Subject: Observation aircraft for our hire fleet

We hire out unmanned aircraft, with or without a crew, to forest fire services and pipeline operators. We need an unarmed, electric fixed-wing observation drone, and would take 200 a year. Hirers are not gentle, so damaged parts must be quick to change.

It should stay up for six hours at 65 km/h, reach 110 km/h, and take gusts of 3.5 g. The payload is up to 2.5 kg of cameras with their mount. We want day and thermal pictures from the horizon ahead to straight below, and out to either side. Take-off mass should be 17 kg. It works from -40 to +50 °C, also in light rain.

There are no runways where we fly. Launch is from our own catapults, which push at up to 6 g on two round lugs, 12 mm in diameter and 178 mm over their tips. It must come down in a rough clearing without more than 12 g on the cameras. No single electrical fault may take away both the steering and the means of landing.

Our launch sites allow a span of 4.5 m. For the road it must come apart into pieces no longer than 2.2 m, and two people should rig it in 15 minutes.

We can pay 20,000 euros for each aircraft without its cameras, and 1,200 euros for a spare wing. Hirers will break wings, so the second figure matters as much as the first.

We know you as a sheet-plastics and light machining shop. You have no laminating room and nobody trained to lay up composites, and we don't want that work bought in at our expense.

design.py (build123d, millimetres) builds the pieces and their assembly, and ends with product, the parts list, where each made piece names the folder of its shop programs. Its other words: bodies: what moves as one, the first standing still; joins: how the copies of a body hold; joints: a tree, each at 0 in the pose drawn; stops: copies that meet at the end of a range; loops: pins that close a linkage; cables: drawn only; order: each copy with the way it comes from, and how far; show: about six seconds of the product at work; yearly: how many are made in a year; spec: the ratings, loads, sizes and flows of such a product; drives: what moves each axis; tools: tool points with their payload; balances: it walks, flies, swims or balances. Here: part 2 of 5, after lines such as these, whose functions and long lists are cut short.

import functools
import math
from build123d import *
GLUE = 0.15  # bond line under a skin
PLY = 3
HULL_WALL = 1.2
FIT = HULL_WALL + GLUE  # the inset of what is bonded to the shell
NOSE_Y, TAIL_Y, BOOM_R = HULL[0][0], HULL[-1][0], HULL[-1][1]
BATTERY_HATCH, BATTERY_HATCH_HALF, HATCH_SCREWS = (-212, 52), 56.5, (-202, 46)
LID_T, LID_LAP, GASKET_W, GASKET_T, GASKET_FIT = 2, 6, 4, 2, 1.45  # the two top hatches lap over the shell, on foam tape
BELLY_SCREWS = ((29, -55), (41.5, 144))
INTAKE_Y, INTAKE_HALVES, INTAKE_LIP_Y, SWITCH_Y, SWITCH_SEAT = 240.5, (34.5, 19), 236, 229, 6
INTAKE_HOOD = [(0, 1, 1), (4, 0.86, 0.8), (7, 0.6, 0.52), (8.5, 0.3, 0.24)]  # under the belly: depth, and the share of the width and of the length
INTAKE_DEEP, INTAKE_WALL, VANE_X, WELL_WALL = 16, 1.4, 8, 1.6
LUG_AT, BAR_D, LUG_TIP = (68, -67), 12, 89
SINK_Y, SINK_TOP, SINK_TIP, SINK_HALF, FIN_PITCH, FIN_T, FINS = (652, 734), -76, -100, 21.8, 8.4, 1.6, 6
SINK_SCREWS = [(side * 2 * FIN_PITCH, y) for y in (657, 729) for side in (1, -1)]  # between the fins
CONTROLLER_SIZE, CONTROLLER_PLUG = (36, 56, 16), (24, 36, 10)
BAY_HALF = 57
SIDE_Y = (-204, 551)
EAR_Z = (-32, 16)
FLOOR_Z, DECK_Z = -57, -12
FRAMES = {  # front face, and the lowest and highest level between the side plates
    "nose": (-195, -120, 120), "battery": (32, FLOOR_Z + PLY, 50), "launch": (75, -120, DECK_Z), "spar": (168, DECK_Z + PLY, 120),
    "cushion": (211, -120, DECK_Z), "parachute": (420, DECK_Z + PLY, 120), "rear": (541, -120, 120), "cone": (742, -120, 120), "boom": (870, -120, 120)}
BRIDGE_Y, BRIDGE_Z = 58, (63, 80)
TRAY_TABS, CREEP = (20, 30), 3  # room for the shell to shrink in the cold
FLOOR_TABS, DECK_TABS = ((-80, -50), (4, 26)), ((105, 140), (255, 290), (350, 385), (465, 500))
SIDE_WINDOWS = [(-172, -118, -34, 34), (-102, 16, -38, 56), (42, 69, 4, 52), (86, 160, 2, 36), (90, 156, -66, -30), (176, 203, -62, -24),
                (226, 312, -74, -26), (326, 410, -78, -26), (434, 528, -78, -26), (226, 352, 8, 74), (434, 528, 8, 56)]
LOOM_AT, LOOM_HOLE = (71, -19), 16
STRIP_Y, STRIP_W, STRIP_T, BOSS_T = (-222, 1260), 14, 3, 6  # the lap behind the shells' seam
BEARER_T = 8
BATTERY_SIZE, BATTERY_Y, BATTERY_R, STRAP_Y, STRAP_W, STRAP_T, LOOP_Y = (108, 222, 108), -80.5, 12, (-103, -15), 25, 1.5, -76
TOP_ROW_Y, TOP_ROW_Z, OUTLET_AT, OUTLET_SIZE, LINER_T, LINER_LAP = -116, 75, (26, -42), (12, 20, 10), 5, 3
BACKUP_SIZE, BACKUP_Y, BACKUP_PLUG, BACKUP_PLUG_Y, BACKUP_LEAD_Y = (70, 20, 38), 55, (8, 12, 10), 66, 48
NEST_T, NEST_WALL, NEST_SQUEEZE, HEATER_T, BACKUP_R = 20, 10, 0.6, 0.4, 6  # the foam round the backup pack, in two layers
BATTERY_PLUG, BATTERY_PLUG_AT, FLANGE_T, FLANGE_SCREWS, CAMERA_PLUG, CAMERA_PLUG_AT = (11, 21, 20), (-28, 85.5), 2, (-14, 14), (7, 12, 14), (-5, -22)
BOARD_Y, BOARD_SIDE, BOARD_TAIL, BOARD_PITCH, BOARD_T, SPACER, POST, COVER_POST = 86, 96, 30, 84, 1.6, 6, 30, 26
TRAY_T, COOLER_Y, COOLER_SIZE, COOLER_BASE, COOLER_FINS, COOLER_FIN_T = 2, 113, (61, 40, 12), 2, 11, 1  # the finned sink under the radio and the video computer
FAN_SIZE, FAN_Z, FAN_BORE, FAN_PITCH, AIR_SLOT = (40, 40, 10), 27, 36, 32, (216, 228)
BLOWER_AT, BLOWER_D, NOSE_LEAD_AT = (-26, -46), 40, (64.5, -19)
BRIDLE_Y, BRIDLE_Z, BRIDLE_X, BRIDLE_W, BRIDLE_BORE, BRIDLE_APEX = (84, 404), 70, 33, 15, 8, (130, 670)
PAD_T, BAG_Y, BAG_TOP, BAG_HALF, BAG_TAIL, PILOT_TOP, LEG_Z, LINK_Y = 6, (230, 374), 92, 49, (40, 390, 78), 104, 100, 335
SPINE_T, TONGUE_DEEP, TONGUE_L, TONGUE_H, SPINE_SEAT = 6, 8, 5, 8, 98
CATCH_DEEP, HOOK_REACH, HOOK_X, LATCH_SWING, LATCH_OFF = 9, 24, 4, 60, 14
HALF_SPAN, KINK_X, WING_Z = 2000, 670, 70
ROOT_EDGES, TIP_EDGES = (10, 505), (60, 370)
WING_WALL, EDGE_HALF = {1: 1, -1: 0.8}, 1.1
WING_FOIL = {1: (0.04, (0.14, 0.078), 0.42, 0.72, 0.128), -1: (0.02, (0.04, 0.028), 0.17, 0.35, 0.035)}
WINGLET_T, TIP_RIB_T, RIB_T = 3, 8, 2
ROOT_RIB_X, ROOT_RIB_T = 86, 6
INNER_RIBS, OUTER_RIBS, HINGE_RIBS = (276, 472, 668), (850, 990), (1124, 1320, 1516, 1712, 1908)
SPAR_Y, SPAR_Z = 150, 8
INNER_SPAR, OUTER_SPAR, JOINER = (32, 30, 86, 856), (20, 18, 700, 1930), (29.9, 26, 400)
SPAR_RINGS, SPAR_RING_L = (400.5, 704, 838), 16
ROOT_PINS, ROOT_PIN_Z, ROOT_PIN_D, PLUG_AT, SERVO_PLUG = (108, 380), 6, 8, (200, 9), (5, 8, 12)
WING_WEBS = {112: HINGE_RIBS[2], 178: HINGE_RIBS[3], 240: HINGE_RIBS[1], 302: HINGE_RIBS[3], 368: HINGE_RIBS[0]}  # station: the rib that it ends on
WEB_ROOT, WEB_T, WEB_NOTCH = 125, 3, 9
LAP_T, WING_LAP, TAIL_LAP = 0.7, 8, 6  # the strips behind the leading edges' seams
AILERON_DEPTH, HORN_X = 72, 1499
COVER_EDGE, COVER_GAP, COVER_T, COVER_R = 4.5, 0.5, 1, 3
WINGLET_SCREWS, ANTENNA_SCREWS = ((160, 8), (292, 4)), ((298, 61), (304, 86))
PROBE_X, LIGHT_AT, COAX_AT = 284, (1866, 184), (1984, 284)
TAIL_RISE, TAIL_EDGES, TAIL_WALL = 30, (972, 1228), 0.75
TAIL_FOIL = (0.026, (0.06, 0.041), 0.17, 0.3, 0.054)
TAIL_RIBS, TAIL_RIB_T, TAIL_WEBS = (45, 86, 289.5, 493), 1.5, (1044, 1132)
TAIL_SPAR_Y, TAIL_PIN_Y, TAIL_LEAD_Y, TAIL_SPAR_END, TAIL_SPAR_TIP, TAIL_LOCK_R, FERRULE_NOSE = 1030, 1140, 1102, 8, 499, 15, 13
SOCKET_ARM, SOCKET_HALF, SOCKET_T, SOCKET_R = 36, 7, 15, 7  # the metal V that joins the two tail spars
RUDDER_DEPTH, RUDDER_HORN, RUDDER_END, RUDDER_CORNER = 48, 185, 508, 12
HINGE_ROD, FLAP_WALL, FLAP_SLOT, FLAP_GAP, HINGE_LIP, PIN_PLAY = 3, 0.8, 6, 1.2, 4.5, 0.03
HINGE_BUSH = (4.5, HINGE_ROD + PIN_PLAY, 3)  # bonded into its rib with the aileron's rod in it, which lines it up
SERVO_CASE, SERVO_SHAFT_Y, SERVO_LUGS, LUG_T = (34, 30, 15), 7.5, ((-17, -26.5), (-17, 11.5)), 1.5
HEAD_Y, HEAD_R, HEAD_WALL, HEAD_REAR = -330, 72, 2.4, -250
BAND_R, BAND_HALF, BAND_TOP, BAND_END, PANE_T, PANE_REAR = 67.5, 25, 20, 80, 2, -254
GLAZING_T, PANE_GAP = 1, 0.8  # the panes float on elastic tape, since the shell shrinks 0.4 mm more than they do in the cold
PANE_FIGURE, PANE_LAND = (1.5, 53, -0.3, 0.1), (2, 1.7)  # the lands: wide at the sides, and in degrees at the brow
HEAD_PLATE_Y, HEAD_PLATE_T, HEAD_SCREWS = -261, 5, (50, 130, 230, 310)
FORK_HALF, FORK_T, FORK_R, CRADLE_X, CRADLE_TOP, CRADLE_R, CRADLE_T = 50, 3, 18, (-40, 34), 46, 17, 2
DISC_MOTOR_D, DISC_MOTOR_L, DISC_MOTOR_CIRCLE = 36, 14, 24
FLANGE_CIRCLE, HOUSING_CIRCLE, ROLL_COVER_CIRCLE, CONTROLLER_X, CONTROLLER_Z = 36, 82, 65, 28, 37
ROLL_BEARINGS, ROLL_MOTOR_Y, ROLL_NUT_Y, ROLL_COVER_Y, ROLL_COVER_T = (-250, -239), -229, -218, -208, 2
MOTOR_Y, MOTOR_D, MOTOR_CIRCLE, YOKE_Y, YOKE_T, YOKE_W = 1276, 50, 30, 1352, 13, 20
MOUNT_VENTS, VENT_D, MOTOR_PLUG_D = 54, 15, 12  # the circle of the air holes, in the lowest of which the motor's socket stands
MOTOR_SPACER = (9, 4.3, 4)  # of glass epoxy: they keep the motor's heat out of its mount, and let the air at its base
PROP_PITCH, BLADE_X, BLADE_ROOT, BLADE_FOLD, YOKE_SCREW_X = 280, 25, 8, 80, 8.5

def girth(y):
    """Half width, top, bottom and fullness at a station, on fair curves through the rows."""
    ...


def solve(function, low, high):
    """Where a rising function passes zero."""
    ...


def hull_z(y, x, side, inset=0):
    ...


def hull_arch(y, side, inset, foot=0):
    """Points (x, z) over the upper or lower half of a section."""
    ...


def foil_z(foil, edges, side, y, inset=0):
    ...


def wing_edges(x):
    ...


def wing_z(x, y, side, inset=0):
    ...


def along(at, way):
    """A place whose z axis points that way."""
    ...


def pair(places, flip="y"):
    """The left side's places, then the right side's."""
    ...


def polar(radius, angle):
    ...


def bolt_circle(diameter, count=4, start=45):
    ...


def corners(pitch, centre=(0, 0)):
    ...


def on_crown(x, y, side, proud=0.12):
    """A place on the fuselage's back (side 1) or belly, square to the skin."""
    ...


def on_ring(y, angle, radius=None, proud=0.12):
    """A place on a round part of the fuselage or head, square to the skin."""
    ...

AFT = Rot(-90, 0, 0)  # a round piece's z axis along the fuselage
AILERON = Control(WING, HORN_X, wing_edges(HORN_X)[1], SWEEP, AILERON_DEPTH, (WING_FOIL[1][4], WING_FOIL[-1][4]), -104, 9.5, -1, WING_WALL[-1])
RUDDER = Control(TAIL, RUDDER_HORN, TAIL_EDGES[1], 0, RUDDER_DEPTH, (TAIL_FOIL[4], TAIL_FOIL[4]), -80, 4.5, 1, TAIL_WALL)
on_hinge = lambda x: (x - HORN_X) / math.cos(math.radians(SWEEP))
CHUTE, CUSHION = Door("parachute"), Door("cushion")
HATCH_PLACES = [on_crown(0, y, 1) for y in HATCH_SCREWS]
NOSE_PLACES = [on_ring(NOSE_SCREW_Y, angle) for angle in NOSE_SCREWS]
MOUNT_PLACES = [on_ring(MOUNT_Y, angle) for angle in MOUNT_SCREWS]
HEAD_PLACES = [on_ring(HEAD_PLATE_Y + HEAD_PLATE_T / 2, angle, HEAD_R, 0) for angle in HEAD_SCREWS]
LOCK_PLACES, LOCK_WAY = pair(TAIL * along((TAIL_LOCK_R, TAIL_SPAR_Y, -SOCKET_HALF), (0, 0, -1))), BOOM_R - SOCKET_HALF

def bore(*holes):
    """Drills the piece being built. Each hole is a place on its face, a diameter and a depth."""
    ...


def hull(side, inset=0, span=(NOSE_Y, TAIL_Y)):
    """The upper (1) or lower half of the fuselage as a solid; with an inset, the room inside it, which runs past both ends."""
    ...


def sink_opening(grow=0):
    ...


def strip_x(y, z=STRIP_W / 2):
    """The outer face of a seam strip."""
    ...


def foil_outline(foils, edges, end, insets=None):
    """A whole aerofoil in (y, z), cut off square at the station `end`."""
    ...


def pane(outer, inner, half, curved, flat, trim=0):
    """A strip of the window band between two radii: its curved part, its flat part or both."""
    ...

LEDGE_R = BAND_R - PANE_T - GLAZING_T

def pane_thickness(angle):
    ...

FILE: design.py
def curved_window():
    first, last = BAND_TOP + PANE_GAP + PANE_LAND[1], BAND_END + 1
    angles = [first + (last - first) * k / 12 for k in range(13)]
    figure = [polar(BAND_R - pane_thickness(angle), 180 + angle) for angle in angles]
    with BuildPart() as window:
        add(pane(BAND_R, BAND_R - PANE_T, BAND_HALF - 1, True, False, PANE_GAP))
        with BuildSketch(Plane.YZ):
            with BuildLine():
                Spline(*figure)
                Polyline(figure[-1], (0, 0), figure[0])
            make_face()
        extrude(amount=BAND_HALF - 1 - PANE_LAND[0], both=True, mode=Mode.SUBTRACT)
    return window.part


def flat_window():
    return pane(BAND_R, BAND_R - PANE_T, BAND_HALF - 1, False, True, PANE_GAP)


def pane_seal():
    """A bead of clear silicone, which fills the joint between the two panes and ends on the glazing tape at both sides."""
    front, chin = polar(BAND_R - PANE_T, 180 + BAND_END)[0] + 0.1, polar(BAND_R, 180 + BAND_END)[1]
    with BuildPart() as bead:
        with BuildSketch(Plane.YZ):
            Polygon(*(polar(radius, 180 + BAND_END - PANE_GAP) for radius in (BAND_R - PANE_T, BAND_R)), (front, chin), (front, chin + PANE_T), align=None)
        extrude(amount=BAND_HALF - 1, both=True)
    return bead.part


def glazing_tape():
    with BuildPart() as tape:
        add(pane(BAND_R - PANE_T, LEDGE_R, BAND_HALF - 0.7, True, True, 0.3))
        add(pane(BAND_R, BAND_R - 6, BAND_HALF - 3, True, True, 2.5), mode=Mode.SUBTRACT)
    return tape.part


# Belly fittings

BELLY_SLOPE = math.degrees(math.atan(hull_z(INTAKE_Y + 0.5, 0, -1) - hull_z(INTAKE_Y - 0.5, 0, -1)))
INTAKE = Pos(0, INTAKE_Y, hull_z(INTAKE_Y, 0, -1)) * Rot(BELLY_SLOPE, 0, 0)


def scoop(inset):
    """The intake's collar and hood as a solid; with an inset, the room inside them."""
    width, length = (half - inset for half in INTAKE_HALVES)
    with BuildPart() as body:
        for depth, wide, long in INTAKE_HOOD:
            with BuildSketch(Plane.XY.offset(-depth * (1 - inset / INTAKE_HOOD[-1][0]))):
                Ellipse(wide * width, long * length)
        loft()
        with BuildSketch():
            Ellipse(width, length)
        extrude(amount=INTAKE_DEEP)
    return body.part


def make_intake():
    """A ram scoop, open to the fuselage above, which feeds the avionics' fan, the blower and the motor. The main switch sits between its two vanes,
    where the hood keeps it 5 mm off the ground."""
    outside, inside, lip, switch = scoop(0), scoop(INTAKE_WALL), INTAKE_LIP_Y - INTAKE_Y, SWITCH_Y - INTAKE_Y
    with BuildPart() as cells:
        add(inside)
        with Locations((VANE_X, 0, 0), (-VANE_X, 0, 0)):
            Box(INTAKE_WALL, 60, 60, mode=Mode.SUBTRACT)
        with Locations((0, lip + 1, SWITCH_SEAT)):
            Box(2 * VANE_X, 30, 2, align=(Align.CENTER, Align.MAX, Align.MIN), mode=Mode.SUBTRACT)
    with BuildPart() as intake:
        add(outside)
        add(cells.part, mode=Mode.SUBTRACT)
        with Locations((0, lip, 0)):
            Box(80, 30, 20, align=(Align.CENTER, Align.MAX, Align.MAX), mode=Mode.SUBTRACT)
        bore((Pos(0, switch, SWITCH_SEAT + 2), 8.1, 3))
    return intake.part


def make_sink_well():
    """Closes the gap between the heat sink's opening and the tray over it, so that the cooling air stays inside as far as the motor."""
    with BuildPart() as well:
        with BuildSketch(Plane.XY.offset(SINK_TOP - GLUE)):
            add(sink_opening(WELL_WALL))
            add(sink_opening(), mode=Mode.SUBTRACT)
        extrude(amount=-40)
        add(hull(-1, FIT, (SINK_Y[0] - 20, SINK_Y[1] + 20)), mode=Mode.INTERSECT)
    return well.part


SINK_HOLES = [(Pos(x, y, 0), 3.4, PLY + 2) for x, y in SINK_SCREWS]


def sink_profile():
    with BuildSketch() as profile:
        Rectangle(2 * SINK_HALF, PLY, align=(Align.CENTER, Align.MAX))
        with GridLocations(FIN_PITCH, 1, FINS, 1):
            Rectangle(FIN_T, SINK_TOP - SINK_TIP, align=(Align.CENTER, Align.MAX))
    return profile.sketch


def make_heat_sink():
    """Comes out from below, with the motor controller on it."""
    with BuildPart() as sink:
        with BuildSketch(Plane.XZ.offset(-SINK_Y[1])):
            add(sink_profile())
        extrude(amount=SINK_Y[1] - SINK_Y[0])
        bore(*SINK_HOLES)
    return sink.part


# Fuselage structure: flat pieces, drawn about their middle plane. Frames are drawn in (x, z), side plates in (y, z). All

SLOT = 0.1  # play of a tab in its slot
LANYARD_AT = (-44, -76)
TEE_NUT = 4  # the barrel of a tee nut
NEST_FLOOR = FLOOR_Z + PLY + NEST_WALL
FLANGE_SPOTS = [(BATTERY_PLUG_AT[0] + x, BATTERY_PLUG_AT[1]) for x in FLANGE_SCREWS]


def between(x0, x1, y0, y1, mode=Mode.ADD, radius=0):
    """A rectangle between two corners, in the sketch being drawn."""
    with Locations(((x0 + x1) / 2, (y0 + y1) / 2)):
        if radius:
            RectangleRounded(abs(x1 - x0), abs(y1 - y0), radius, mode=mode)
        else:
            Rectangle(abs(x1 - x0), abs(y1 - y0), mode=mode)


def hull_outline(front, rear, inset=FIT):
    """The largest section that lies inside the skin between two stations."""
    with BuildSketch() as outline:
        with BuildLine():
            for side in (1, -1):
                Spline(*(min(a, b, key=lambda p: math.hypot(*p)) if 0 < k < 20 else (min(a[0], b[0], key=abs), 0)
                         for k, (a, b) in enumerate(zip(hull_arch(front, side, inset), hull_arch(rear, side, inset)))))
        make_face()
    return outline.sketch


def strip_notches(front, rear, play=SLOT):
    inner = min(strip_x(y, side * STRIP_W / 2) for y in (front, rear) for side in (1, -1)) - STRIP_T - SLOT
    for side in (1, -1):
        between(side * inner, side * 100, -STRIP_W / 2 - play, STRIP_W / 2 + play, Mode.SUBTRACT)


def frame(name, windows, holes=(), slots=()):
    """A cross frame. Between the side plates it has ears that pass through them to the skin."""
    y, low, high = FRAMES[name]
    with BuildPart() as plate:
        with BuildSketch():
            if y < SIDE_Y[1]:
                between(-BAY_HALF, BAY_HALF, low, high)
                between(-100, -BAY_HALF + 1, *EAR_Z), between(BAY_HALF - 1, 100, *EAR_Z)
                for side in (1, -1):
                    for z0, z1 in ((high, 130), (-130, low)):
                        between(0, side * BAY_HALF, z0, z1, Mode.SUBTRACT)
                add(hull_outline(y, y + PLY), mode=Mode.INTERSECT)
            else:
                add(hull_outline(y, y + PLY))
            strip_notches(y, y + PLY)
            if BATTERY_Y < y < SIDE_Y[1]:
                with Locations(LOOM_AT, (-LOOM_AT[0], LOOM_AT[1])):
                    Circle(LOOM_HOLE / 2, mode=Mode.SUBTRACT)
            for window in windows:
                between(*window[:4], Mode.SUBTRACT, window[4])
            for x, z, diameter in holes:
                with Locations((x, z)):
                    Circle(diameter / 2, mode=Mode.SUBTRACT)
            for left, right, z in slots:
                between(left - SLOT, right + SLOT, z - SLOT / 2, z + PLY + SLOT / 2, Mode.SUBTRACT)
        extrude(amount=PLY / 2, both=True)
    return plate.part


def tongue_slot(door):
    return (-SPINE_T / 2 - 0.3, SPINE_T / 2 + 0.3, door.side * door.slot, door.side * (door.slot - TONGUE_H - 0.3), 0)


def make_nose_frame():
    return frame("nose", [(-41, 41, -41, 41, 14)], [(*NOSE_LEAD_AT, 5)])


def make_battery_frame():
    """Takes the battery's push at launch. The avionics slide out forward over its bar, and the backup pack with its plug under it."""
    half = BOARD_SIDE / 2 + 1.5
    return frame("battery", [(-half, half, -2, 70, 3), (-half, half, NEST_FLOOR - 2, NEST_FLOOR + BACKUP_SIZE[1] + 2, 3)])


def make_launch_frame():
    return frame("launch", [tongue_slot(CUSHION)], [(*LANYARD_AT, 3)])


def make_spar_frame():
    legs = [(side * (BRIDLE_X - 10), side * (BRIDLE_X + 10), LEG_Z, 130, 3) for side in (1, -1)]
    fan = [(0, FAN_Z, FAN_BORE), *((*spot, 3.4) for spot in corners((FAN_PITCH, FAN_PITCH), (0, FAN_Z)))]
    return frame("spar", [(24, 44, 10, 42, 5), (-44, -24, 10, 42, 5), (-48, -12, 52, 88, 10), (*tongue_slot(CHUTE)[:2], SPINE_SEAT, 130, 0), *legs], fan)


def make_cushion_frame():
    return frame("cushion", [], [(*BLOWER_AT, BLOWER_D - 5.8)])


def make_parachute_frame():
    return frame("parachute", [(-44, 44, 2, 72, 18), tongue_slot(CHUTE)])


def make_rear_frame():
    return frame("rear", [(-44, 44, 2, 66, 22), (-44, 44, -40, -22, 8)], slots=[(*TRAY_TABS, SINK_TOP), (-TRAY_TABS[1], -TRAY_TABS[0], SINK_TOP)])


def make_cone_frame():
    return frame("cone", [(-49, 49, -56, 48, 38)], slots=[(-10, 10, SINK_TOP)])


def make_boom_frame():
    return frame("boom", [(-36, 36, -42, 36, 33)])


def make_hatch_bridge():
    with BuildPart() as bridge:
        with BuildSketch():
            between(-BAY_HALF, BAY_HALF, BRIDGE_Z[0], 130)
            between(-BAY_HALF - PLY, BAY_HALF + PLY, *BRIDGE_Z)
            add(hull_outline(BRIDGE_Y, BRIDGE_Y + PLY), mode=Mode.INTERSECT)
            with Locations(*FLANGE_SPOTS):
                Circle(TEE_NUT / 2, mode=Mode.SUBTRACT)
        extrude(amount=PLY / 2, both=True)
    return bridge.part


def make_bearer():
    """Lies across under the floor, and takes the two front belly screws."""
    x, y = BELLY_SCREWS[0]
    with BuildPart() as block:
        with BuildSketch():
            between(-BAY_HALF + SLOT, BAY_HALF - SLOT, -130, FLOOR_Z)
            add(hull_outline(y - BEARER_T / 2, y + BEARER_T / 2), mode=Mode.INTERSECT)
            between(8 - x, x - 8, FLOOR_Z - 17, FLOOR_Z - 5, Mode.SUBTRACT, 5)
        extrude(amount=BEARER_T / 2, both=True)
        bore(*bearer_holes(x, y))
    return block.part


DOOR_RIB_Z = (-82, -76)  # its back under the spine, and at its screws


def make_door_rib():
    """Stiffens the cushion door across, and takes the two rear belly screws."""
    x, y = BELLY_SCREWS[1]
    with BuildPart() as rib:
        with BuildSketch():
            between(-x - 7, x + 7, -130, DOOR_RIB_Z[1])
            add(hull_outline(y - BEARER_T / 2, y + BEARER_T / 2), mode=Mode.INTERSECT)
            between(7 - x, x - 7, DOOR_RIB_Z[0], 0, Mode.SUBTRACT, 3)
        extrude(amount=BEARER_T / 2, both=True)
        bore(*bearer_holes(x, y))
    return rib.part


def across(y):
    """The place of a piece that is drawn in (x, z)."""
    return Pos(0, y, 0) * Rot(90, 0, 0)


def bearer_holes(x, y):
    return [(across(y).inverse() * on_crown(side * x, y, -1), 2.3, 16) for side in (1, -1)]


KEY_FLAT = 0.8


def pin_slot():
    """A root pin's hole in the piece being drawn: long fore and aft, since the wing's chord shrinks in the cold."""
    SlotOverall(ROOT_PIN_D + 3, ROOT_PIN_D + SLOT, mode=Mode.SUBTRACT)


def keyed_hole(diameter):
    """A hole with a flat at its rear, in the piece being drawn, which clocks a connector."""
    with BuildSketch(mode=Mode.PRIVATE) as hole:
        Circle(diameter / 2 + SLOT)
        between(diameter / 2 - KEY_FLAT + SLOT, diameter, -diameter, diameter, Mode.SUBTRACT)
    return hole.sketch


def make_side_plate():
    stations = [SIDE_Y[0] + (SIDE_Y[1] - SIDE_Y[0]) * k / 36 for k in range(37)]
    top, bottom = ([(y, hull_z(y, BAY_HALF + PLY, side, FIT + 0.1)) for y in stations] for side in (1, -1))
    holes = [(SPAR_Y, WING_Z + SPAR_Z, INNER_SPAR[0] + 0.2), (*LUG_AT, BAR_D + 0.15), *((y, BRIDLE_Z, BAR_D + 0.15) for y in BRIDLE_Y)]
    slots = [(y, y + PLY, *EAR_Z) for y, _, _ in FRAMES.values() if y < SIDE_Y[1]] + [(BRIDGE_Y, BRIDGE_Y + PLY, *BRIDGE_Z)]
    slots += [(*tab, z, z + PLY) for tabs, z in ((FLOOR_TABS, FLOOR_Z), (DECK_TABS, DECK_Z)) for tab in tabs]
    socket = keyed_hole(10)
    with BuildPart() as plate:
        with BuildSketch():
            with BuildLine():
                Spline(*top), Spline(*bottom)
                Line(top[0], bottom[0]), Line(top[-1], bottom[-1])
            make_face()
            for window in SIDE_WINDOWS:
                between(*window, Mode.SUBTRACT, 12)
            for y0, y1, z0, z1 in slots:
                between(y0 - SLOT / 2, y1 + SLOT / 2, z0 - SLOT / 2, z1 + SLOT / 2, Mode.SUBTRACT)
            for y, z, diameter in holes:
                with Locations((y, z)):
                    Circle(diameter / 2, mode=Mode.SUBTRACT)
            with Locations(*((y, WING_Z + ROOT_PIN_Z) for y in ROOT_PINS)):
                pin_slot()
            with Locations((PLUG_AT[0], WING_Z + PLUG_AT[1])):
                add(socket, mode=Mode.SUBTRACT)
        extrude(amount=PLY / 2, both=True)
    return plate.part


def make_anchor_pad():
    """Doubles a side plate round a bridle bar and the root pin beside it. Drawn about the bar."""
    pin = (ROOT_PINS[0] - BRIDLE_Y[0], WING_Z + ROOT_PIN_Z - BRIDLE_Z)
    with BuildPart() as pad:
        with BuildSketch():
            between(-15, pin[0] + 14, -24, 18, radius=8)
            Circle(BAR_D / 2 + 0.075, mode=Mode.SUBTRACT)
            with Locations(pin):
                pin_slot()
        extrude(amount=PAD_T / 2, both=True)
    return pad.part


BOARD_HOLES = corners((BOARD_PITCH, BOARD_PITCH))


def make_floor():
    front, rear = FRAMES["nose"][0] + PLY, FRAMES["launch"][0]
    with BuildPart() as floor:
        with BuildSketch():
            half = [(42, front), (BAY_HALF, front + 38), (BAY_HALF, rear)]
            Polygon(*half, *((-x, y) for x, y in half[::-1]), align=None)
            for tab in FLOOR_TABS:
                between(-BAY_HALF - PLY, BAY_HALF + PLY, *tab)
            for side in (1, -1):
                for y in STRAP_Y:
                    between(side * BATTERY_SIZE[0] / 2, side * 62, y - STRAP_W / 2 - 1, y + STRAP_W / 2 + 1, Mode.SUBTRACT)
            between(-28, 28, -132, -66, Mode.SUBTRACT, 14)
        extrude(amount=PLY / 2, both=True)
    return floor.part


def make_bay_liner():
    """Foam over a side plate's two front windows, which keeps the cooling air off the warmed battery."""
    with BuildPart() as liner:
        with BuildSketch():
            for y0, y1, z0, z1 in SIDE_WINDOWS[:2]:
                between(y0 - LINER_LAP, y1 + LINER_LAP, z0 - LINER_LAP, z1 + LINER_LAP, radius=12 + LINER_LAP)
            between(SIDE_WINDOWS[0][1], SIDE_WINDOWS[1][0], *(z / 2 for z in SIDE_WINDOWS[0][2:]))
        extrude(amount=LINER_T / 2, both=True)
    return liner.part


def make_backup_nest():
    """One of two layers of foam, which grip the backup pack and keep it warm. The pack's plug and leads run in the channel on the right."""
    half, top = BACKUP_SIZE[0] / 2, NEST_FLOOR + BACKUP_SIZE[1]
    with BuildPart() as nest:
        with BuildSketch():
            between(SLOT - BAY_HALF, BAY_HALF - SLOT, FLOOR_Z + PLY, top + NEST_WALL)
            with Locations((0, NEST_FLOOR + HEATER_T + BACKUP_SIZE[1] / 2)):
                RectangleRounded(*(side - 2 * NEST_SQUEEZE for side in BACKUP_SIZE[:2]), BACKUP_R - NEST_SQUEEZE, mode=Mode.SUBTRACT)
            between(-BAY_HALF, BACKUP_R - half, NEST_FLOOR, top - BACKUP_R + 1, Mode.SUBTRACT)
            between(-BAY_HALF, 9 - BAY_HALF, NEST_FLOOR, DECK_Z, Mode.SUBTRACT)
        extrude(amount=NEST_T / 2, both=True)
    return nest.part


def make_deck():
    """Carries the avionics and the parachute; the cushion bears on its underside. The fan draws the intake's air through its slot."""
    with BuildPart() as deck:
        with BuildSketch():
            between(-BAY_HALF, BAY_HALF, FRAMES["battery"][0] + PLY, FRAMES["rear"][0])
            for tab in DECK_TABS:
                between(-BAY_HALF - PLY, BAY_HALF + PLY, *tab)
            between(-40, 40, *AIR_SLOT, Mode.SUBTRACT, 5)
            for span in ((250, 300), (314, 406), (436, 528)):
                between(-40, 40, *span, Mode.SUBTRACT, 20)
            between(-62, 8 - BAY_HALF, BACKUP_LEAD_Y - 7, BACKUP_LEAD_Y + 7, Mode.SUBTRACT)
            with Locations(*((x, BOARD_Y + y) for x, y in BOARD_HOLES)):
                Circle(TEE_NUT / 2, mode=Mode.SUBTRACT)
        extrude(amount=PLY / 2, both=True)
    return deck.part


def make_controller_tray():
    """Bonded to the cone frame; its front tabs slide in the rear frame."""
    front, rear = FRAMES["rear"][0] + PLY + CREEP, FRAMES["cone"][0]
    half, reach = CONTROLLER_SIZE[0] / 2 + 1.5, CONTROLLER_SIZE[1] / 2 + 1.5
    with BuildPart() as tray:
        with BuildSketch():
            between(-TRAY_TABS[1], TRAY_TABS[1], front, rear)
            between(-10, 10, rear - 1, rear + PLY)
            for side in (1, -1):
                between(*(side * x for x in TRAY_TABS), front - PLY - 2 * CREEP, front + 1)
            between(-half, half, front + 12, SINK_Y[0] - 10, Mode.SUBTRACT, 14)
            between(-half, half, sum(SINK_Y) / 2 - reach, sum(SINK_Y) / 2 + reach, Mode.SUBTRACT, 4)
            with Locations(*SINK_SCREWS):
                Circle(TEE_NUT / 2, mode=Mode.SUBTRACT)
        extrude(amount=PLY / 2, both=True)
    return tray.part


BOSS_HOLES = [(Pos(0, 0, BOSS_T), 1.7, BOSS_T + 1)]


def make_panel_boss():
    """Lengthens the thread of a side panel's screw, behind the seam strip."""
    with BuildPart() as boss:
        Cylinder(4.5, BOSS_T, align=(Align.CENTER, Align.CENTER, Align.MIN))
        bore(*BOSS_HOLES)
    return boss.part


INSERT_PLACES = [place * Pos(0, 0, GASKET_FIT - 0.25) for place in HATCH_PLACES]


def hatch_block(k, wall):
    """Bonded to the frame behind it. Its boss carries the insert for one screw of the battery hatch, and sets the gasket's squeeze."""
    seat = Pos(0, -wall, -HATCH_PLACES[k].position.Z) * INSERT_PLACES[k]
    shoulder = seat * Pos(0, 0, -GASKET_FIT - FIT - 0.3)
    with BuildPart() as block:
        with Locations((0, 0, -15)):
            Box(10, wall - HATCH_SCREWS[k] + 7, 20, align=(Align.CENTER, Align.MAX, Align.MIN))
        split(bisect_by=Plane(shoulder), keep=Keep.BOTTOM)
        with Locations(seat):
            Cylinder(4.5, 5, align=(Align.CENTER, Align.CENTER, Align.MAX))
        bore((seat, 4, 8))
    return block.part


def make_front_hatch_block():
    return hatch_block(0, FRAMES["nose"][0])


def make_rear_hatch_block():
    return hatch_block(1, BRIDGE_Y)


def board_plate(tail, radius, hole):
    """The outline that the power board, the tray and their cover share."""
    with BuildSketch() as outline:
        between(-BOARD_SIDE / 2, BOARD_SIDE / 2, -BOARD_SIDE / 2, BOARD_SIDE / 2 + tail, radius=radius)
        with Locations(*BOARD_HOLES):
            Circle(hole / 2, mode=Mode.SUBTRACT)
    return outline.sketch


def make_avionics_tray():
    """Spreads the heat of the units on it, and leads it to the finned sink underneath."""
    with BuildPart() as tray:
        with BuildSketch():
            add(board_plate(0, 5, 3.4))
            SlotOverall(64, 10, mode=Mode.SUBTRACT)
        extrude(amount=TRAY_T / 2, both=True)
    return tray.part


def cooler_profile():
    width, _, high = COOLER_SIZE
    with BuildSketch() as profile:
        Rectangle(width, COOLER_BASE, align=(Align.CENTER, Align.MAX))
        with GridLocations((width - COOLER_FIN_T) / (COOLER_FINS - 1), 1, COOLER_FINS, 1):
            Rectangle(COOLER_FIN_T, high, align=(Align.CENTER, Align.MAX))
    return profile.sketch


def make_avionics_sink():
    """Its fins lie along the fan's jet."""
    with BuildPart() as sink:
        with BuildSketch(Plane.XZ):
            add(cooler_profile())
        extrude(amount=COOLER_SIZE[1] / 2, both=True)
    return sink.part


def make_avionics_cover():
    """Keeps rain and the bridle off the avionics once the parachute hatch has gone."""
    with BuildPart() as cover:
        extrude(board_plate(BOARD_TAIL + 2, 5, 3.4), amount=COVER_T)
    return cover.part


def make_power_board():
    with BuildPart() as board:
        extrude(board_plate(BOARD_TAIL, 3, 3.2), amount=BOARD_T)
    return board.part


# Recovery hatches

def spine(door, back, notch=None):
    """The blade under a hatch; `back` is its inner edge from the latch end. The tongue and the face on the latch frame both lean 45 degrees,
    so the hatch can't lift while the latch holds, and can't bind once it lets go."""
    nose, tip = back[0], (door.heel + TONGUE_L, door.slot - TONGUE_L - SLOT)
    stations = [nose[0] - 2 + (tip[0] - nose[0] + 4) * k / 24 for k in range(25)]
    top = [(y, door.skin(y, door.under + GLUE)) for y in stations]
    with BuildPart() as blade:
        with BuildSketch():
            Polygon(*back, (door.heel - 45, door.slot - TONGUE_H), (tip[0], door.slot - TONGUE_H), tip, (tip[0] - 40, tip[1] + 40), (nose[0], tip[1] + 40), align=None)
            with BuildLine():
                Spline(*top)
                Polyline(top[-1], (top[-1][0], 160), (top[0][0], 160), top[0])
            make_face(mode=Mode.SUBTRACT)
            if notch:
                between(*notch, Mode.SUBTRACT)
        extrude(amount=SPINE_T / 2, both=True)
        bore(*spine_holes(door))
    return blade.part


def spine_holes(door):
    return [(Pos(*spot, SPINE_T / 2), 3.1, SPINE_T + 1) for spot in (door.catch, door.eye)]


def make_parachute_spine():
    front, wall, seat = CHUTE.opening[0] + 1, CHUTE.wall + SLOT, SPINE_SEAT + SLOT
    level = CHUTE.skin(front)
    return spine(CHUTE, [(front - 3, level + 3), (front + 10, level - 10), (wall - 40, seat), (wall, seat), (wall + 4, seat - 4), (wall + 22, seat - 4),
                         (BAG_Y[0] + 15, PILOT_TOP - 0.3), (LINK_Y - 40, PILOT_TOP - 0.3)])


def make_cushion_spine():
    wall, level, rib = CUSHION.wall + SLOT, CUSHION.skin(CUSHION.wall, FIT), -BELLY_SCREWS[1][1]
    back = CUSHION.slot - TONGUE_H
    return spine(CUSHION, [(wall - 2, level + 2), (wall + level - back, back)], (rib - BEARER_T / 2 - SLOT, rib + BEARER_T / 2 + SLOT, -DOOR_RIB_Z[0] - SLOT, 130))


HOOK_SCREWS = ((-5, 0), (5, 0))


def make_latch_hook():
    jaw = HOOK_REACH + 1.5
    with BuildPart() as hook:
        with BuildSketch():
            Circle(8.5)
            Polygon((-1, 0), (8.5, 0), (9, jaw + 1), (5, jaw + 4), (-4, jaw + 4), (-5, jaw + 1.5), (-3, jaw), (2.5, jaw), (2.5, 12), align=None)
            with Locations(*HOOK_SCREWS):
                Circle(1.15, mode=Mode.SUBTRACT)
        extrude(amount=PLY)
    return hook.part


def make_latch_mount():
    """Drawn in its servo's own axes."""
    with BuildPart() as mount:
        with BuildSketch(Plane.XY.offset(-LATCH_OFF)):
            between(-32, -2, -31, 16, radius=3)
        extrude(amount=2)
        with BuildSketch(Plane.XY.offset(-LATCH_OFF)):
            with Locations(*SERVO_LUGS):
                Rectangle(11, 7)
        extrude(amount=LATCH_OFF - LUG_T / 2)
        bore(*((Pos(x, y, -LUG_T / 2), 1.9, 7) for x, y in SERVO_LUGS))
    return mount.part


# Wing and tail structure, drawn in (y, z)

RIB_FIT, TAIL_FIT = {side: wall + GLUE for side, wall in WING_WALL.items()}, {side: TAIL_WALL + GLUE for side in (1, -1)}
TAIL_FOILS = {1: TAIL_FOIL, -1: TAIL_FOIL}


def rib_outline(foils, edges, fit, bays, web):
    """A rib that ends where it gets thin, lightened between the stations of each bay."""
    level = lambda y, side: foil_z(foils[side], edges, side, y, fit[side])
    end = round(solve(lambda y: 3.2 - level(y, 1) + level(y, -1), sum(edges) / 2, edges[1]))
    with BuildSketch() as outline:
        add(foil_outline(foils, edges, end, fit))
        for front, rear in bays:
            with BuildSketch(mode=Mode.PRIVATE) as bay:
                Polygon(*((y, level(y, side) - side * web) for y, side in ((front, -1), (rear, -1), (rear, 1), (front, 1))), align=None)
                fillet(bay.vertices(), 2)
            add(bay.sketch, mode=Mode.SUBTRACT)
    return outline.sketch


def hinge_eye(at, radius):
    """Ends the rib being drawn in an eye, where it meets a flap."""
    between(at[0] - 11, at[0] + 200, -30, 30, Mode.SUBTRACT)
    between(at[0] - 12, at[0], at[1] - radius + 0.7, at[1] + radius - 0.7)
    with Locations(at):
        Circle(radius)


def crossing(x, y):
    """The level at which a web's slot meets a rib's notch."""
    return wing_z(x, y, 1, RIB_FIT[1]) - WEB_NOTCH

def wing_rib(x):
    edges, hinge = wing_edges(x + RIB_T / 2), (wing_edges(x)[1] - AILERON_DEPTH, AILERON.level)
    spar = INNER_SPAR[0] if x < INNER_SPAR[3] else OUTER_SPAR[0]
    at = lambda part: edges[0] + part * (edges[1] - edges[0])
    first, *rest = WING_WEBS
    bays = [(at(0.07), first - 7), *((a + 7, min(b - 7, at(0.74), edges[1] - 108)) for a, b in zip(rest, rest[1:]))]
    with BuildPart() as rib:
        with BuildSketch():
            add(rib_outline(WING_FOIL, edges, RIB_FIT, [bay for bay in bays if bay[1] - bay[0] > 14], 5))
            between(0, edges[0] + WING_LAP + 0.5, -40, 40, Mode.SUBTRACT)
            with Locations((SPAR_Y, SPAR_Z)):
                Circle(spar / 2 + 0.1, mode=Mode.SUBTRACT)
            for y, end in WING_WEBS.items():
                if x < end:
                    between(y - WEB_T / 2 - SLOT, y + WEB_T / 2 + SLOT, crossing(x, y), 60, Mode.SUBTRACT)
            if x in HINGE_RIBS[1:-1]:
                hinge_eye(hinge, 5)
            if x in HINGE_RIBS:
                with Locations(hinge):
                    Circle(HINGE_BUSH[0] / 2 + GLUE, mode=Mode.SUBTRACT)
        extrude(amount=RIB_T / 2, both=True)
    return rib.part


def make_inner_rib():
    return wing_rib(INNER_RIBS[0])


def make_outer_rib_a():
    return wing_rib(OUTER_RIBS[0])


def make_outer_rib_b():
    return wing_rib(OUTER_RIBS[1])


def make_hinge_rib_a():
    return wing_rib(HINGE_RIBS[0])


def make_hinge_rib_b():
    return wing_rib(HINGE_RIBS[1])


def make_hinge_rib_c():
    return wing_rib(HINGE_RIBS[2])


def make_hinge_rib_d():
    return wing_rib(HINGE_RIBS[3])


def make_hinge_rib_e():
    return wing_rib(HINGE_RIBS[4])


def make_root_rib():
    plug = keyed_hole(12)
    with BuildPart() as rib:
        with BuildSketch():
            add(rib_outline(WING_FOIL, ROOT_EDGES, RIB_FIT, [(40, 92), (216, 284), (294, 362)], 6))
            for y, z, diameter in ((SPAR_Y, SPAR_Z, INNER_SPAR[0] + 0.2), *((y, ROOT_PIN_Z, 10.15) for y in ROOT_PINS)):
                with Locations((y, z)):
                    Circle(diameter / 2, mode=Mode.SUBTRACT)
            with Locations(PLUG_AT):
                add(plug, mode=Mode.SUBTRACT)
        extrude(amount=ROOT_RIB_T / 2, both=True)
    return rib.part


def wing_web(k):
    """Rigid foam from skin to skin, slotted over the ribs. With a web every 62 mm the skins stay smooth to about 4 g. Drawn in (x, z)."""
    y, end = list(WING_WEBS.items())[k]
    ribs = [x for x in INNER_RIBS + OUTER_RIBS + HINGE_RIBS if x < end]
    stations = [WEB_ROOT, KINK_X, *(KINK_X + (end - RIB_T / 2 - SLOT - KINK_X) * step / 6 for step in range(1, 7))]
    edge = lambda side: [(x, side * min(side * wing_z(x, y + dy, side, RIB_FIT[side]) for dy in (-WEB_T / 2, WEB_T / 2))) for x in stations]
    with BuildPart() as strip:
        with BuildSketch():
            Polygon(*edge(-1), *edge(1)[::-1], align=None)
            for x in ribs:
                between(x - RIB_T / 2 - 2 * SLOT, x + RIB_T / 2 + 2 * SLOT, -40, crossing(x, y) + 2 * SLOT, Mode.SUBTRACT)
        extrude(amount=WEB_T / 2, both=True)
    return strip.part


def make_wing_web_a():
    return wing_web(0)


def make_wing_web_b():
    return wing_web(1)


def make_wing_web_c():
    return wing_web(2)


def make_wing_web_d():
    return wing_web(3)


def make_wing_web_e():
    return wing_web(4)


class Lap:
    """A formed strip that is bonded behind the seam of a leading edge. It is drawn in `place`, whose x axis runs along that edge."""

    def __init__(self, foils, fit, edges, span, deep):
        self.foils, self.fit, self.edges, self.span, self.deep = foils, fit, edges, span, deep
        (inner, _), (outer, _) = (edges(x) for x in span)
        self.place = Pos(span[0], inner, 0) * Rot(0, 0, math.degrees(math.atan2(outer - inner, span[1] - span[0])))

    def room(self, inset):
        """What lies inside the skins by so much more than their bond line."""
        ends = [Plane.YZ.offset(x) * foil_outline(self.foils, self.edges(x), self.edges(x)[1] - AILERON_DEPTH, {side: fit + inset for side, fit in self.fit.items()})
                for x in (self.span[0] - 3, self.span[1] + 3)]
        return self.place.inverse() * Solid.make_loft([end.face().outer_wire() for end in ends], ruled=True)

    def strip(self, holes=(), left=True):
        outside, inside = self.room(0), self.room(LAP_T)
        with BuildPart() as strip:
            add(outside)
            add(inside, mode=Mode.SUBTRACT)
            Box(self.span[1] - self.span[0], self.deep, 60, align=(Align.MIN, Align.MIN, Align.CENTER), mode=Mode.INTERSECT)
            bore(*holes)
            if not left:
                mirror(about=Plane.YZ, mode=Mode.REPLACE)
        return strip.part


INNER_LAP = Lap(WING_FOIL, RIB_FIT, lambda x: ROOT_EDGES, (ROOT_RIB_X + ROOT_RIB_T + 1, KINK_X - 1), WING_LAP)
OUTER_LAP = Lap(WING_FOIL, RIB_FIT, wing_edges, (KINK_X + 3, HALF_SPAN - WINGLET_T - TIP_RIB_T - 2), WING_LAP)
TAIL_NOSE = Lap(TAIL_FOILS, TAIL_FIT, lambda x: TAIL_EDGES, (TAIL_RIBS[0], TAIL_RIBS[-1]), TAIL_LAP)
PROBE_HOLES = [(along((PROBE_X - INNER_LAP.span[0], 0, 0), (0, -1, 0)), 6.5, WING_LAP + 1)]


def make_inner_lap_strip():
    return INNER_LAP.strip(PROBE_HOLES)


def make_left_lap_strip():
    return OUTER_LAP.strip()


def make_right_lap_strip():
    return OUTER_LAP.strip(left=False)


def make_tail_lap_strip():
    return TAIL_NOSE.strip()


TIP_RIB_HOLES = [(Pos(y, z, TIP_RIB_T / 2), 2.3, TIP_RIB_T + 1) for y, z in WINGLET_SCREWS]


def make_tip_rib():
    """Solid in front, where the left one carries the compass."""
    with BuildPart() as rib:
        with BuildSketch():
            add(rib_outline(WING_FOIL, wing_edges(HALF_SPAN - WINGLET_T), RIB_FIT, [(174, 244)], 4.5))
        extrude(amount=TIP_RIB_T / 2, both=True)
        bore(*TIP_RIB_HOLES)
    return rib.part


def web(length, height):
    """Rigid foam from skin to skin, between two ribs. Drawn in (span, height)."""
    with BuildPart() as strip:
        with BuildSketch():
            Rectangle(round(length, 1), round(height, 1), align=(Align.CENTER, Align.MIN))
        extrude(amount=WEB_T / 2, both=True)
    return strip.part


def flap_web(control, length, slope, fit):
    """Closes the skins ahead of a flap."""
    return web(length, 2 * control.nose - sum(fit.values()) + 11.7 * slope)


TAIL_BAY = TAIL_RIBS[2] - TAIL_RIBS[1] - TAIL_RIB_T - 2 * SLOT
tail_depth = lambda y: round(2 * foil_z(TAIL_FOIL, TAIL_EDGES, 1, y + WEB_T / 2, TAIL_FIT[1]), 1)


def make_aileron_web():
    return flap_web(AILERON, on_hinge(HINGE_RIBS[1]) - on_hinge(HINGE_RIBS[0]) - RIB_T - 0.45, WING_FOIL[1][4] + WING_FOIL[-1][4], RIB_FIT)


def make_ruddervator_web():
    return flap_web(RUDDER, TAIL_BAY, 2 * TAIL_FOIL[4], TAIL_FIT)


def make_front_tail_web():
    return web(TAIL_BAY, tail_depth(TAIL_WEBS[0]))


def make_rear_tail_web():
    return web(TAIL_BAY, tail_depth(TAIL_WEBS[1]))


TAIL_HINGE = (TAIL_EDGES[1] - RUDDER_DEPTH, 0)
TAIL_HINGE_HOLES = [(Pos(*TAIL_HINGE, TAIL_RIB_T / 2), HINGE_ROD + PIN_PLAY, TAIL_RIB_T + 1)]


def tail_rib(root):
    plug = keyed_hole(6)
    with BuildPart() as rib:
        with BuildSketch():
            add(rib_outline(TAIL_FOILS, TAIL_EDGES, TAIL_FIT, [(988, TAIL_SPAR_Y - 11), (TAIL_WEBS[0] + 5, TAIL_LEAD_Y + (-9 if root else 22))], 3.2))
            between(0, TAIL_EDGES[0] + TAIL_LAP + 0.5, -20, 20, Mode.SUBTRACT)
            with Locations((TAIL_SPAR_Y, 0)):
                Circle(5.1, mode=Mode.SUBTRACT)
            if root:
                with Locations((TAIL_PIN_Y, 0)):
                    Circle(2.1, mode=Mode.SUBTRACT)
                with Locations((TAIL_LEAD_Y, 0)):
                    add(plug, mode=Mode.SUBTRACT)
            else:
                hinge_eye(TAIL_HINGE, 3.1)
        extrude(amount=TAIL_RIB_T / 2, both=True)
        bore(*TAIL_HINGE_HOLES)
    return rib.part


def make_tail_root_rib():
    return tail_rib(True)


def make_tail_hinge_rib():
    return tail_rib(False)


RING_R, RING_T = BOOM_R - HULL_WALL - 0.1, 2.5


def tail_ring(y, thick, arm):
    """A ring in the tail cone, notched for the seam strips, with what `arm` draws toward each tail panel. Drawn in (x, z)."""
    with BuildSketch() as outline:
        add(arm.rotate(Axis.Z, TAIL_RISE))
        between(RING_R - STRIP_T - 3.5, RING_R, -STRIP_W / 2 - 3.5, STRIP_W)
        mirror(about=Plane.YZ)
        Circle(RING_R, mode=Mode.INTERSECT)
        with BuildSketch(mode=Mode.PRIVATE) as ring:
            Circle(RING_R)
            Circle(RING_R - RING_T, mode=Mode.SUBTRACT)
        add(ring.sketch)
        strip_notches(y - thick / 2, y + thick / 2, 0.35)
    return outline.sketch


def rod_holes(y, radius, diameter, depth):
    """Along both tail panels, from a radius inward."""
    return [(across(y).inverse() * place, diameter, depth) for place in pair(on_ring(y, TAIL_RISE, radius, 0))]


def lock_holes(out, diameter, depth):
    return [(across(TAIL_SPAR_Y).inverse() * place * Pos(0, 0, out), diameter, depth) for place in LOCK_PLACES]


SPAR_SOCKET_HOLES = rod_holes(TAIL_SPAR_Y, SOCKET_ARM, 10.1, SOCKET_ARM - TAIL_SPAR_END) + lock_holes(0, 3.2, 4)
SOCKET_RING_HOLES = rod_holes(TAIL_SPAR_Y, BOOM_R, 10.5, 6) + lock_holes(LOCK_WAY, 6.4, LOCK_WAY + 1)
PIN_SOCKET_HOLES = rod_holes(TAIL_PIN_Y, BOOM_R, 4.1, BOOM_R - TAIL_SPAR_END)


def socket_outline():
    """The V of the two spars, filled in its crotch."""
    end, side = Vector(polar(SOCKET_ARM, TAIL_RISE)), Vector(polar(SOCKET_HALF, TAIL_RISE + 90))
    apex = SOCKET_HALF / math.cos(math.radians(TAIL_RISE))
    left = [tuple(end + sign * side)[:2] for sign in (-1, 1)]
    with BuildSketch() as outline:
        Polygon((0, -apex), *left, (0, apex), *((-x, z) for x, z in left[::-1]), align=None)
        fillet(outline.vertices().sort_by_distance((0, apex))[0], SOCKET_R)
    return outline.sketch


def make_spar_socket():
    """Carries the root moment of one tail spar across to the other, and seats both lock screws."""
    with BuildPart() as socket:
        extrude(socket_outline(), amount=SOCKET_T / 2, both=True)
        bore(*SPAR_SOCKET_HOLES)
    return socket.part


def make_socket_ring():
    """Holds the spar socket's two ends in jaws, and spreads their load round the boom. The lock screws come in through its spokes."""
    with BuildSketch() as arm:
        between(SOCKET_ARM - 8, 50, -SOCKET_HALF - 5, SOCKET_HALF + 5)
        between(TAIL_LOCK_R - 4.6, TAIL_LOCK_R + 4.6, -50, 0)
    with BuildPart() as ring:
        with BuildSketch():
            add(tail_ring(TAIL_SPAR_Y, SOCKET_T, arm.sketch))
            add(offset(socket_outline(), GLUE, kind=Kind.INTERSECTION, mode=Mode.PRIVATE), mode=Mode.SUBTRACT)
        extrude(amount=SOCKET_T / 2, both=True)
        bore(*SOCKET_RING_HOLES)
    return ring.part


def make_pin_socket():
    """A beam across a ring, which takes the pins of both tail panels."""
    with BuildSketch() as arm:
        between(-4, 50, -4.5, 4.5)
    with BuildPart() as socket:
        extrude(tail_ring(TAIL_PIN_Y, 9, arm.sketch), amount=4.5, both=True)
        bore(*PIN_SOCKET_HOLES)
    return socket.part


# Turned pieces: outlines are (radius, z), from one end round to the other; a third number is the radius of an arc to that point

def turned(outline):
    """Revolves an outline into the piece being built."""
    with BuildSketch(Plane.XZ) as half:
        with BuildLine():
            for start, end in zip(outline, outline[1:] + outline[:1]):
                if end[2:]:
                    RadiusArc(start[:2], end[:2], -end[2])
                else:
                    Line(start[:2], end)
        make_face()
    revolve(half.sketch, axis=Axis.Z)


def round_piece(outline, holes=()):
    with BuildPart() as piece:
        turned(outline)
        bore(*holes)
    return piece.part


def end_holes(circle, z, diameter, depth, count=4, start=45):
    """Holes on a bolt circle; a negative depth goes in from the low end."""
    return [(along((x, y, z), (0, 0, math.copysign(1, depth))), diameter, abs(depth)) for x, y in bolt_circle(circle, count, start)]


def rim_holes(places, origin, diameter, depth):
    return [((Pos(0, origin, 0) * AFT).inverse() * place, diameter, depth) for place in places]


ring_r = lambda y: round(girth(y)[0] - FIT - 0.15, 1)
NOSE_RING = [(35.05, 2), (62, 2), (62, -3), (65.5, -3), (66, -2.5), (66, -0.3), (ring_r(NOSE_Y), -0.3), (ring_r(NOSE_Y), 4),
             (ring_r(NOSE_Y + 10), 10), (ring_r(NOSE_Y + 21), 21), (60.5, 21), (60.5, 5), (35.05, 5)]
NOSE_RING_HOLES = end_holes(HOUSING_CIRCLE, 5, 4.5, 4) + rim_holes(NOSE_PLACES, NOSE_Y, 3, 10)
HOUSING_Y = ROLL_BEARINGS[0]
ROLL_SEAT = 18.51  # 37 H7, for two 6805 bearings. Their outer rings are bonded, and set where the clamped inner rings hold them
ROLL_HOUSING = [(19, 0), (45.5, 0), (46, 0.5), (46, 6), (35, 6), (35, 41.2), (34.2, 42), (30.5, 42), (30, 41.5), (30, 21), (19, 21), (ROLL_SEAT, 20.5),
                (ROLL_SEAT, 11), (17, 11), (17, 7), (ROLL_SEAT, 7), (ROLL_SEAT, 0.5)]
ROLL_HOUSING_HOLES = end_holes(HOUSING_CIRCLE, 0, 4, -9) + end_holes(ROLL_COVER_CIRCLE, 42, 2.5, 7)
SHAFT_Y = HEAD_PLATE_Y + HEAD_PLATE_T
ROLL_SHAFT = [(2.55, -4), (9.5, -4), (9.98, -3.5), (9.98, 0), (24, 0), (24, 4), (14.2, 4), (14.2, 6), (12.5, 6), (12.5, 44.2), (11.7, 45),
              (7, 45), (7, 24), (2.55, 24)]  # M25 x 1.5 for a KM5 locknut
ROLL_SHAFT_HOLES = end_holes(FLANGE_CIRCLE, 0, 3, -6)
TILT_AXLE = [(1.6, 0), (3.6, 0), (3.995, 0.4), (3.995, 5), (5, 5), (5, 12), (3, 12), (3, 17.4), (2.4, 18), (1.6, 18)]
ROLL_SPACER = [(12.55, 0), (14.2, 0), (14.2, 4), (12.55, 4)]  # carries the locknut's load from one inner ring to the other
# A root pin enters its slot 8 mm before the wing's plug meets the socket, and takes an R-clip behind the anchor pad
ROOT_PIN = [(0, 53), (7, 53), (7, 51), (5, 51), (5, 19), (ROOT_PIN_D / 2, 19), (ROOT_PIN_D / 2, 3), (ROOT_PIN_D / 2 - 1.5, 0), (0, 0)]
ROOT_PIN_X, CLIP_X = BAY_HALF + PLY - ROOT_PIN[4][1], BAY_HALF - PAD_T - 1
ROOT_PIN_HOLES = [(along((0, ROOT_PIN_D / 2, CLIP_X - ROOT_PIN_X), (0, 1, 0)), 1.7, ROOT_PIN_D + 1)]
# Bonded into a tail spar's root; the lock screw goes through its nose
FERRULE, FERRULE_X = [(0, 45), (3.4, 45), (3.95, 44.4), (3.95, FERRULE_NOSE), (4.98, FERRULE_NOSE), (4.98, 0.8), (4.2, 0), (0, 0)], TAIL_SPAR_END + 0.3
FERRULE_HOLES = [(along((0, -5, TAIL_LOCK_R - FERRULE_X), (0, -1, 0)), 3, 12)]
SPAR_RING = [(10.55, 0), (14.45, 0), (14.95, 0.5), (14.95, SPAR_RING_L), (10.05, SPAR_RING_L), (10.05, 0.5)]
# Each bar passes through both side plates. The launch bar is solid, and its ends are the catapult's lugs; the bridle bars are tubes
LAUNCH_BAR, BRIDLE_BAR = ([(inner, -half), (BAR_D / 2 - 0.8, -half), (BAR_D / 2, 0.8 - half), (BAR_D / 2, half - 0.8), (BAR_D / 2 - 0.8, half), (inner, half)]
                          for inner, half in ((0, LUG_TIP), (BRIDLE_BORE / 2, BAY_HALF + PLY + 2)))
MOUNT_R = round(BOOM_R - FIT, 1) - 0.1
MOTOR_MOUNT = [(6, 5), (35, 5), (35, 0), (MOUNT_R - 0.5, 0), (MOUNT_R, 0.5), (MOUNT_R, 8), (6, 8)]
MOUNT_FRONT = MOTOR_Y - MOTOR_SPACER[2] - 8
MOTOR_MOUNT_HOLES = end_holes(MOTOR_CIRCLE, 8, 4.5, 4) + end_holes(MOUNT_VENTS, 8, VENT_D, 4, 8, 0) + rim_holes(MOUNT_PLACES, MOUNT_FRONT, 2.5, 7.5)
SPINNER = [(0, 19), (4, 19), (4, 4), (12, 4), (12, 0), (14, 0), (14, 5), (2, 27, 28), (0, 27)]


def make_nose_ring():
    return round_piece(NOSE_RING, NOSE_RING_HOLES)


def make_roll_housing():
    return round_piece(ROLL_HOUSING, ROLL_HOUSING_HOLES)


def make_roll_shaft():
    return round_piece(ROLL_SHAFT, ROLL_SHAFT_HOLES)


def make_tilt_axle():
    return round_piece(TILT_AXLE)


def make_root_pin():
    return round_piece(ROOT_PIN, ROOT_PIN_HOLES)


def make_spar_ring():
    return round_piece(SPAR_RING)


def make_bridle_bar():
    return round_piece(BRIDLE_BAR)


def make_launch_bar():
    return round_piece(LAUNCH_BAR)


def make_roll_spacer():
    return round_piece(ROLL_SPACER)


def make_tail_ferrule():
    return round_piece(FERRULE, FERRULE_HOLES)


def make_motor_mount():
    return round_piece(MOTOR_MOUNT, MOTOR_MOUNT_HOLES)


def make_spinner():
    return round_piece(SPINNER)


YOKE_FLOOR = BLADE_X - YOKE_T / 2
YOKE_HOLES = [(Pos(0, 0, YOKE_T), 8.1, YOKE_T + 1), *((Pos(side * YOKE_SCREW_X, 0, YOKE_T), 3.4, YOKE_T + 1) for side in (1, -1))]
YOKE_PIN_HOLES = [(along((side * BLADE_X, YOKE_W / 2, YOKE_T / 2), (0, 1, 0)), 3.98, YOKE_W + 1) for side in (1, -1)]  # press seats for 4 m6 pins


def yoke_outline():
    with BuildSketch() as outline:
        RectangleRounded(2 * (BLADE_X + 6), YOKE_W, 2)
        for side in (1, -1):
            between(side * YOKE_FLOOR, side * 50, -BLADE_ROOT / 2 - 0.1, BLADE_ROOT / 2 + 0.1, Mode.SUBTRACT, 2.1)
    return outline.sketch


def make_propeller_yoke():
    with BuildPart() as yoke:
        extrude(yoke_outline(), amount=YOKE_T)
        bore(*YOKE_HOLES, *YOKE_PIN_HOLES)
    return yoke.part


# Camera gimbal, about the centre of the dome

FORK_BASE = HEAD_PLATE_Y - HEAD_Y - FORK_T
PAN_Z = CRADLE_TOP - DISC_MOTOR_L
SLIP_SCREWS, ROLL_LEADS = bolt_circle(18, 3, 90), (25, -19)
ROLL_COVER_HOLES = [(Pos(x, y, ROLL_COVER_T), 2, ROLL_COVER_T + 2) for x, y in SLIP_SCREWS]
HEAD_PLATE_HOLES = [(across(HEAD_PLATE_Y + HEAD_PLATE_T / 2).inverse() * place * Pos(0, 0, -HEAD_WALL), 2.5, 8) for place in HEAD_PLACES]


def make_head_plate():
    with BuildPart() as plate:
        with BuildSketch():
            Circle(HEAD_R - HEAD_WALL - 0.2)
            between(-80, 80, -80, polar(LEDGE_R - 2, 180 + BAND_END)[1], Mode.SUBTRACT)
            Circle(10.1, mode=Mode.SUBTRACT)
            with Locations(*bolt_circle(FLANGE_CIRCLE), (CONTROLLER_X, CONTROLLER_Z), (-CONTROLLER_X, CONTROLLER_Z)):
                Circle(1.8, mode=Mode.SUBTRACT)
        extrude(amount=HEAD_PLATE_T / 2, both=True)
        bore(*HEAD_PLATE_HOLES)
    return plate.part


def make_roll_cover():
    with BuildPart() as cover:
        with BuildSketch():
            Circle(35)
            Circle(6.4, mode=Mode.SUBTRACT)
            with Locations(*((x, 0) for x in ROLL_LEADS)):
                Circle(2, mode=Mode.SUBTRACT)
            with Locations(*bolt_circle(ROLL_COVER_CIRCLE)):
                Circle(1.35, mode=Mode.SUBTRACT)
        extrude(amount=ROLL_COVER_T)
        bore(*ROLL_COVER_HOLES)
    return cover.part


def bent_strip(points, thickness):
    """The section of a bent sheet whose inner face follows the points, turning left; each bend has a radius of one thickness."""
    corners_at = [Vector(p) for p in points]
    outward = [(b - a).normalized().cross(Vector(0, 0, 1)) * thickness for a, b in zip(corners_at, corners_at[1:])]
    outer = [corners_at[0] + outward[0], *(p + a + b for p, a, b in zip(corners_at[1:], outward, outward[1:])), corners_at[-1] + outward[-1]]
    with BuildSketch() as section:
        with BuildLine():
            FilletPolyline(*corners_at, radius=thickness)
            FilletPolyline(*outer, radius=2 * thickness)
            Line(corners_at[0], outer[0]), Line(corners_at[-1], outer[-1])
        make_face()
    return section.sketch


def side_holes(x, thickness, holes):
    """Holes (y, z, diameter) through a wall that lies across x."""
    return [(along((x + thickness, y, z), (1, 0, 0)), d, thickness + 0.5) for y, z, d in holes]
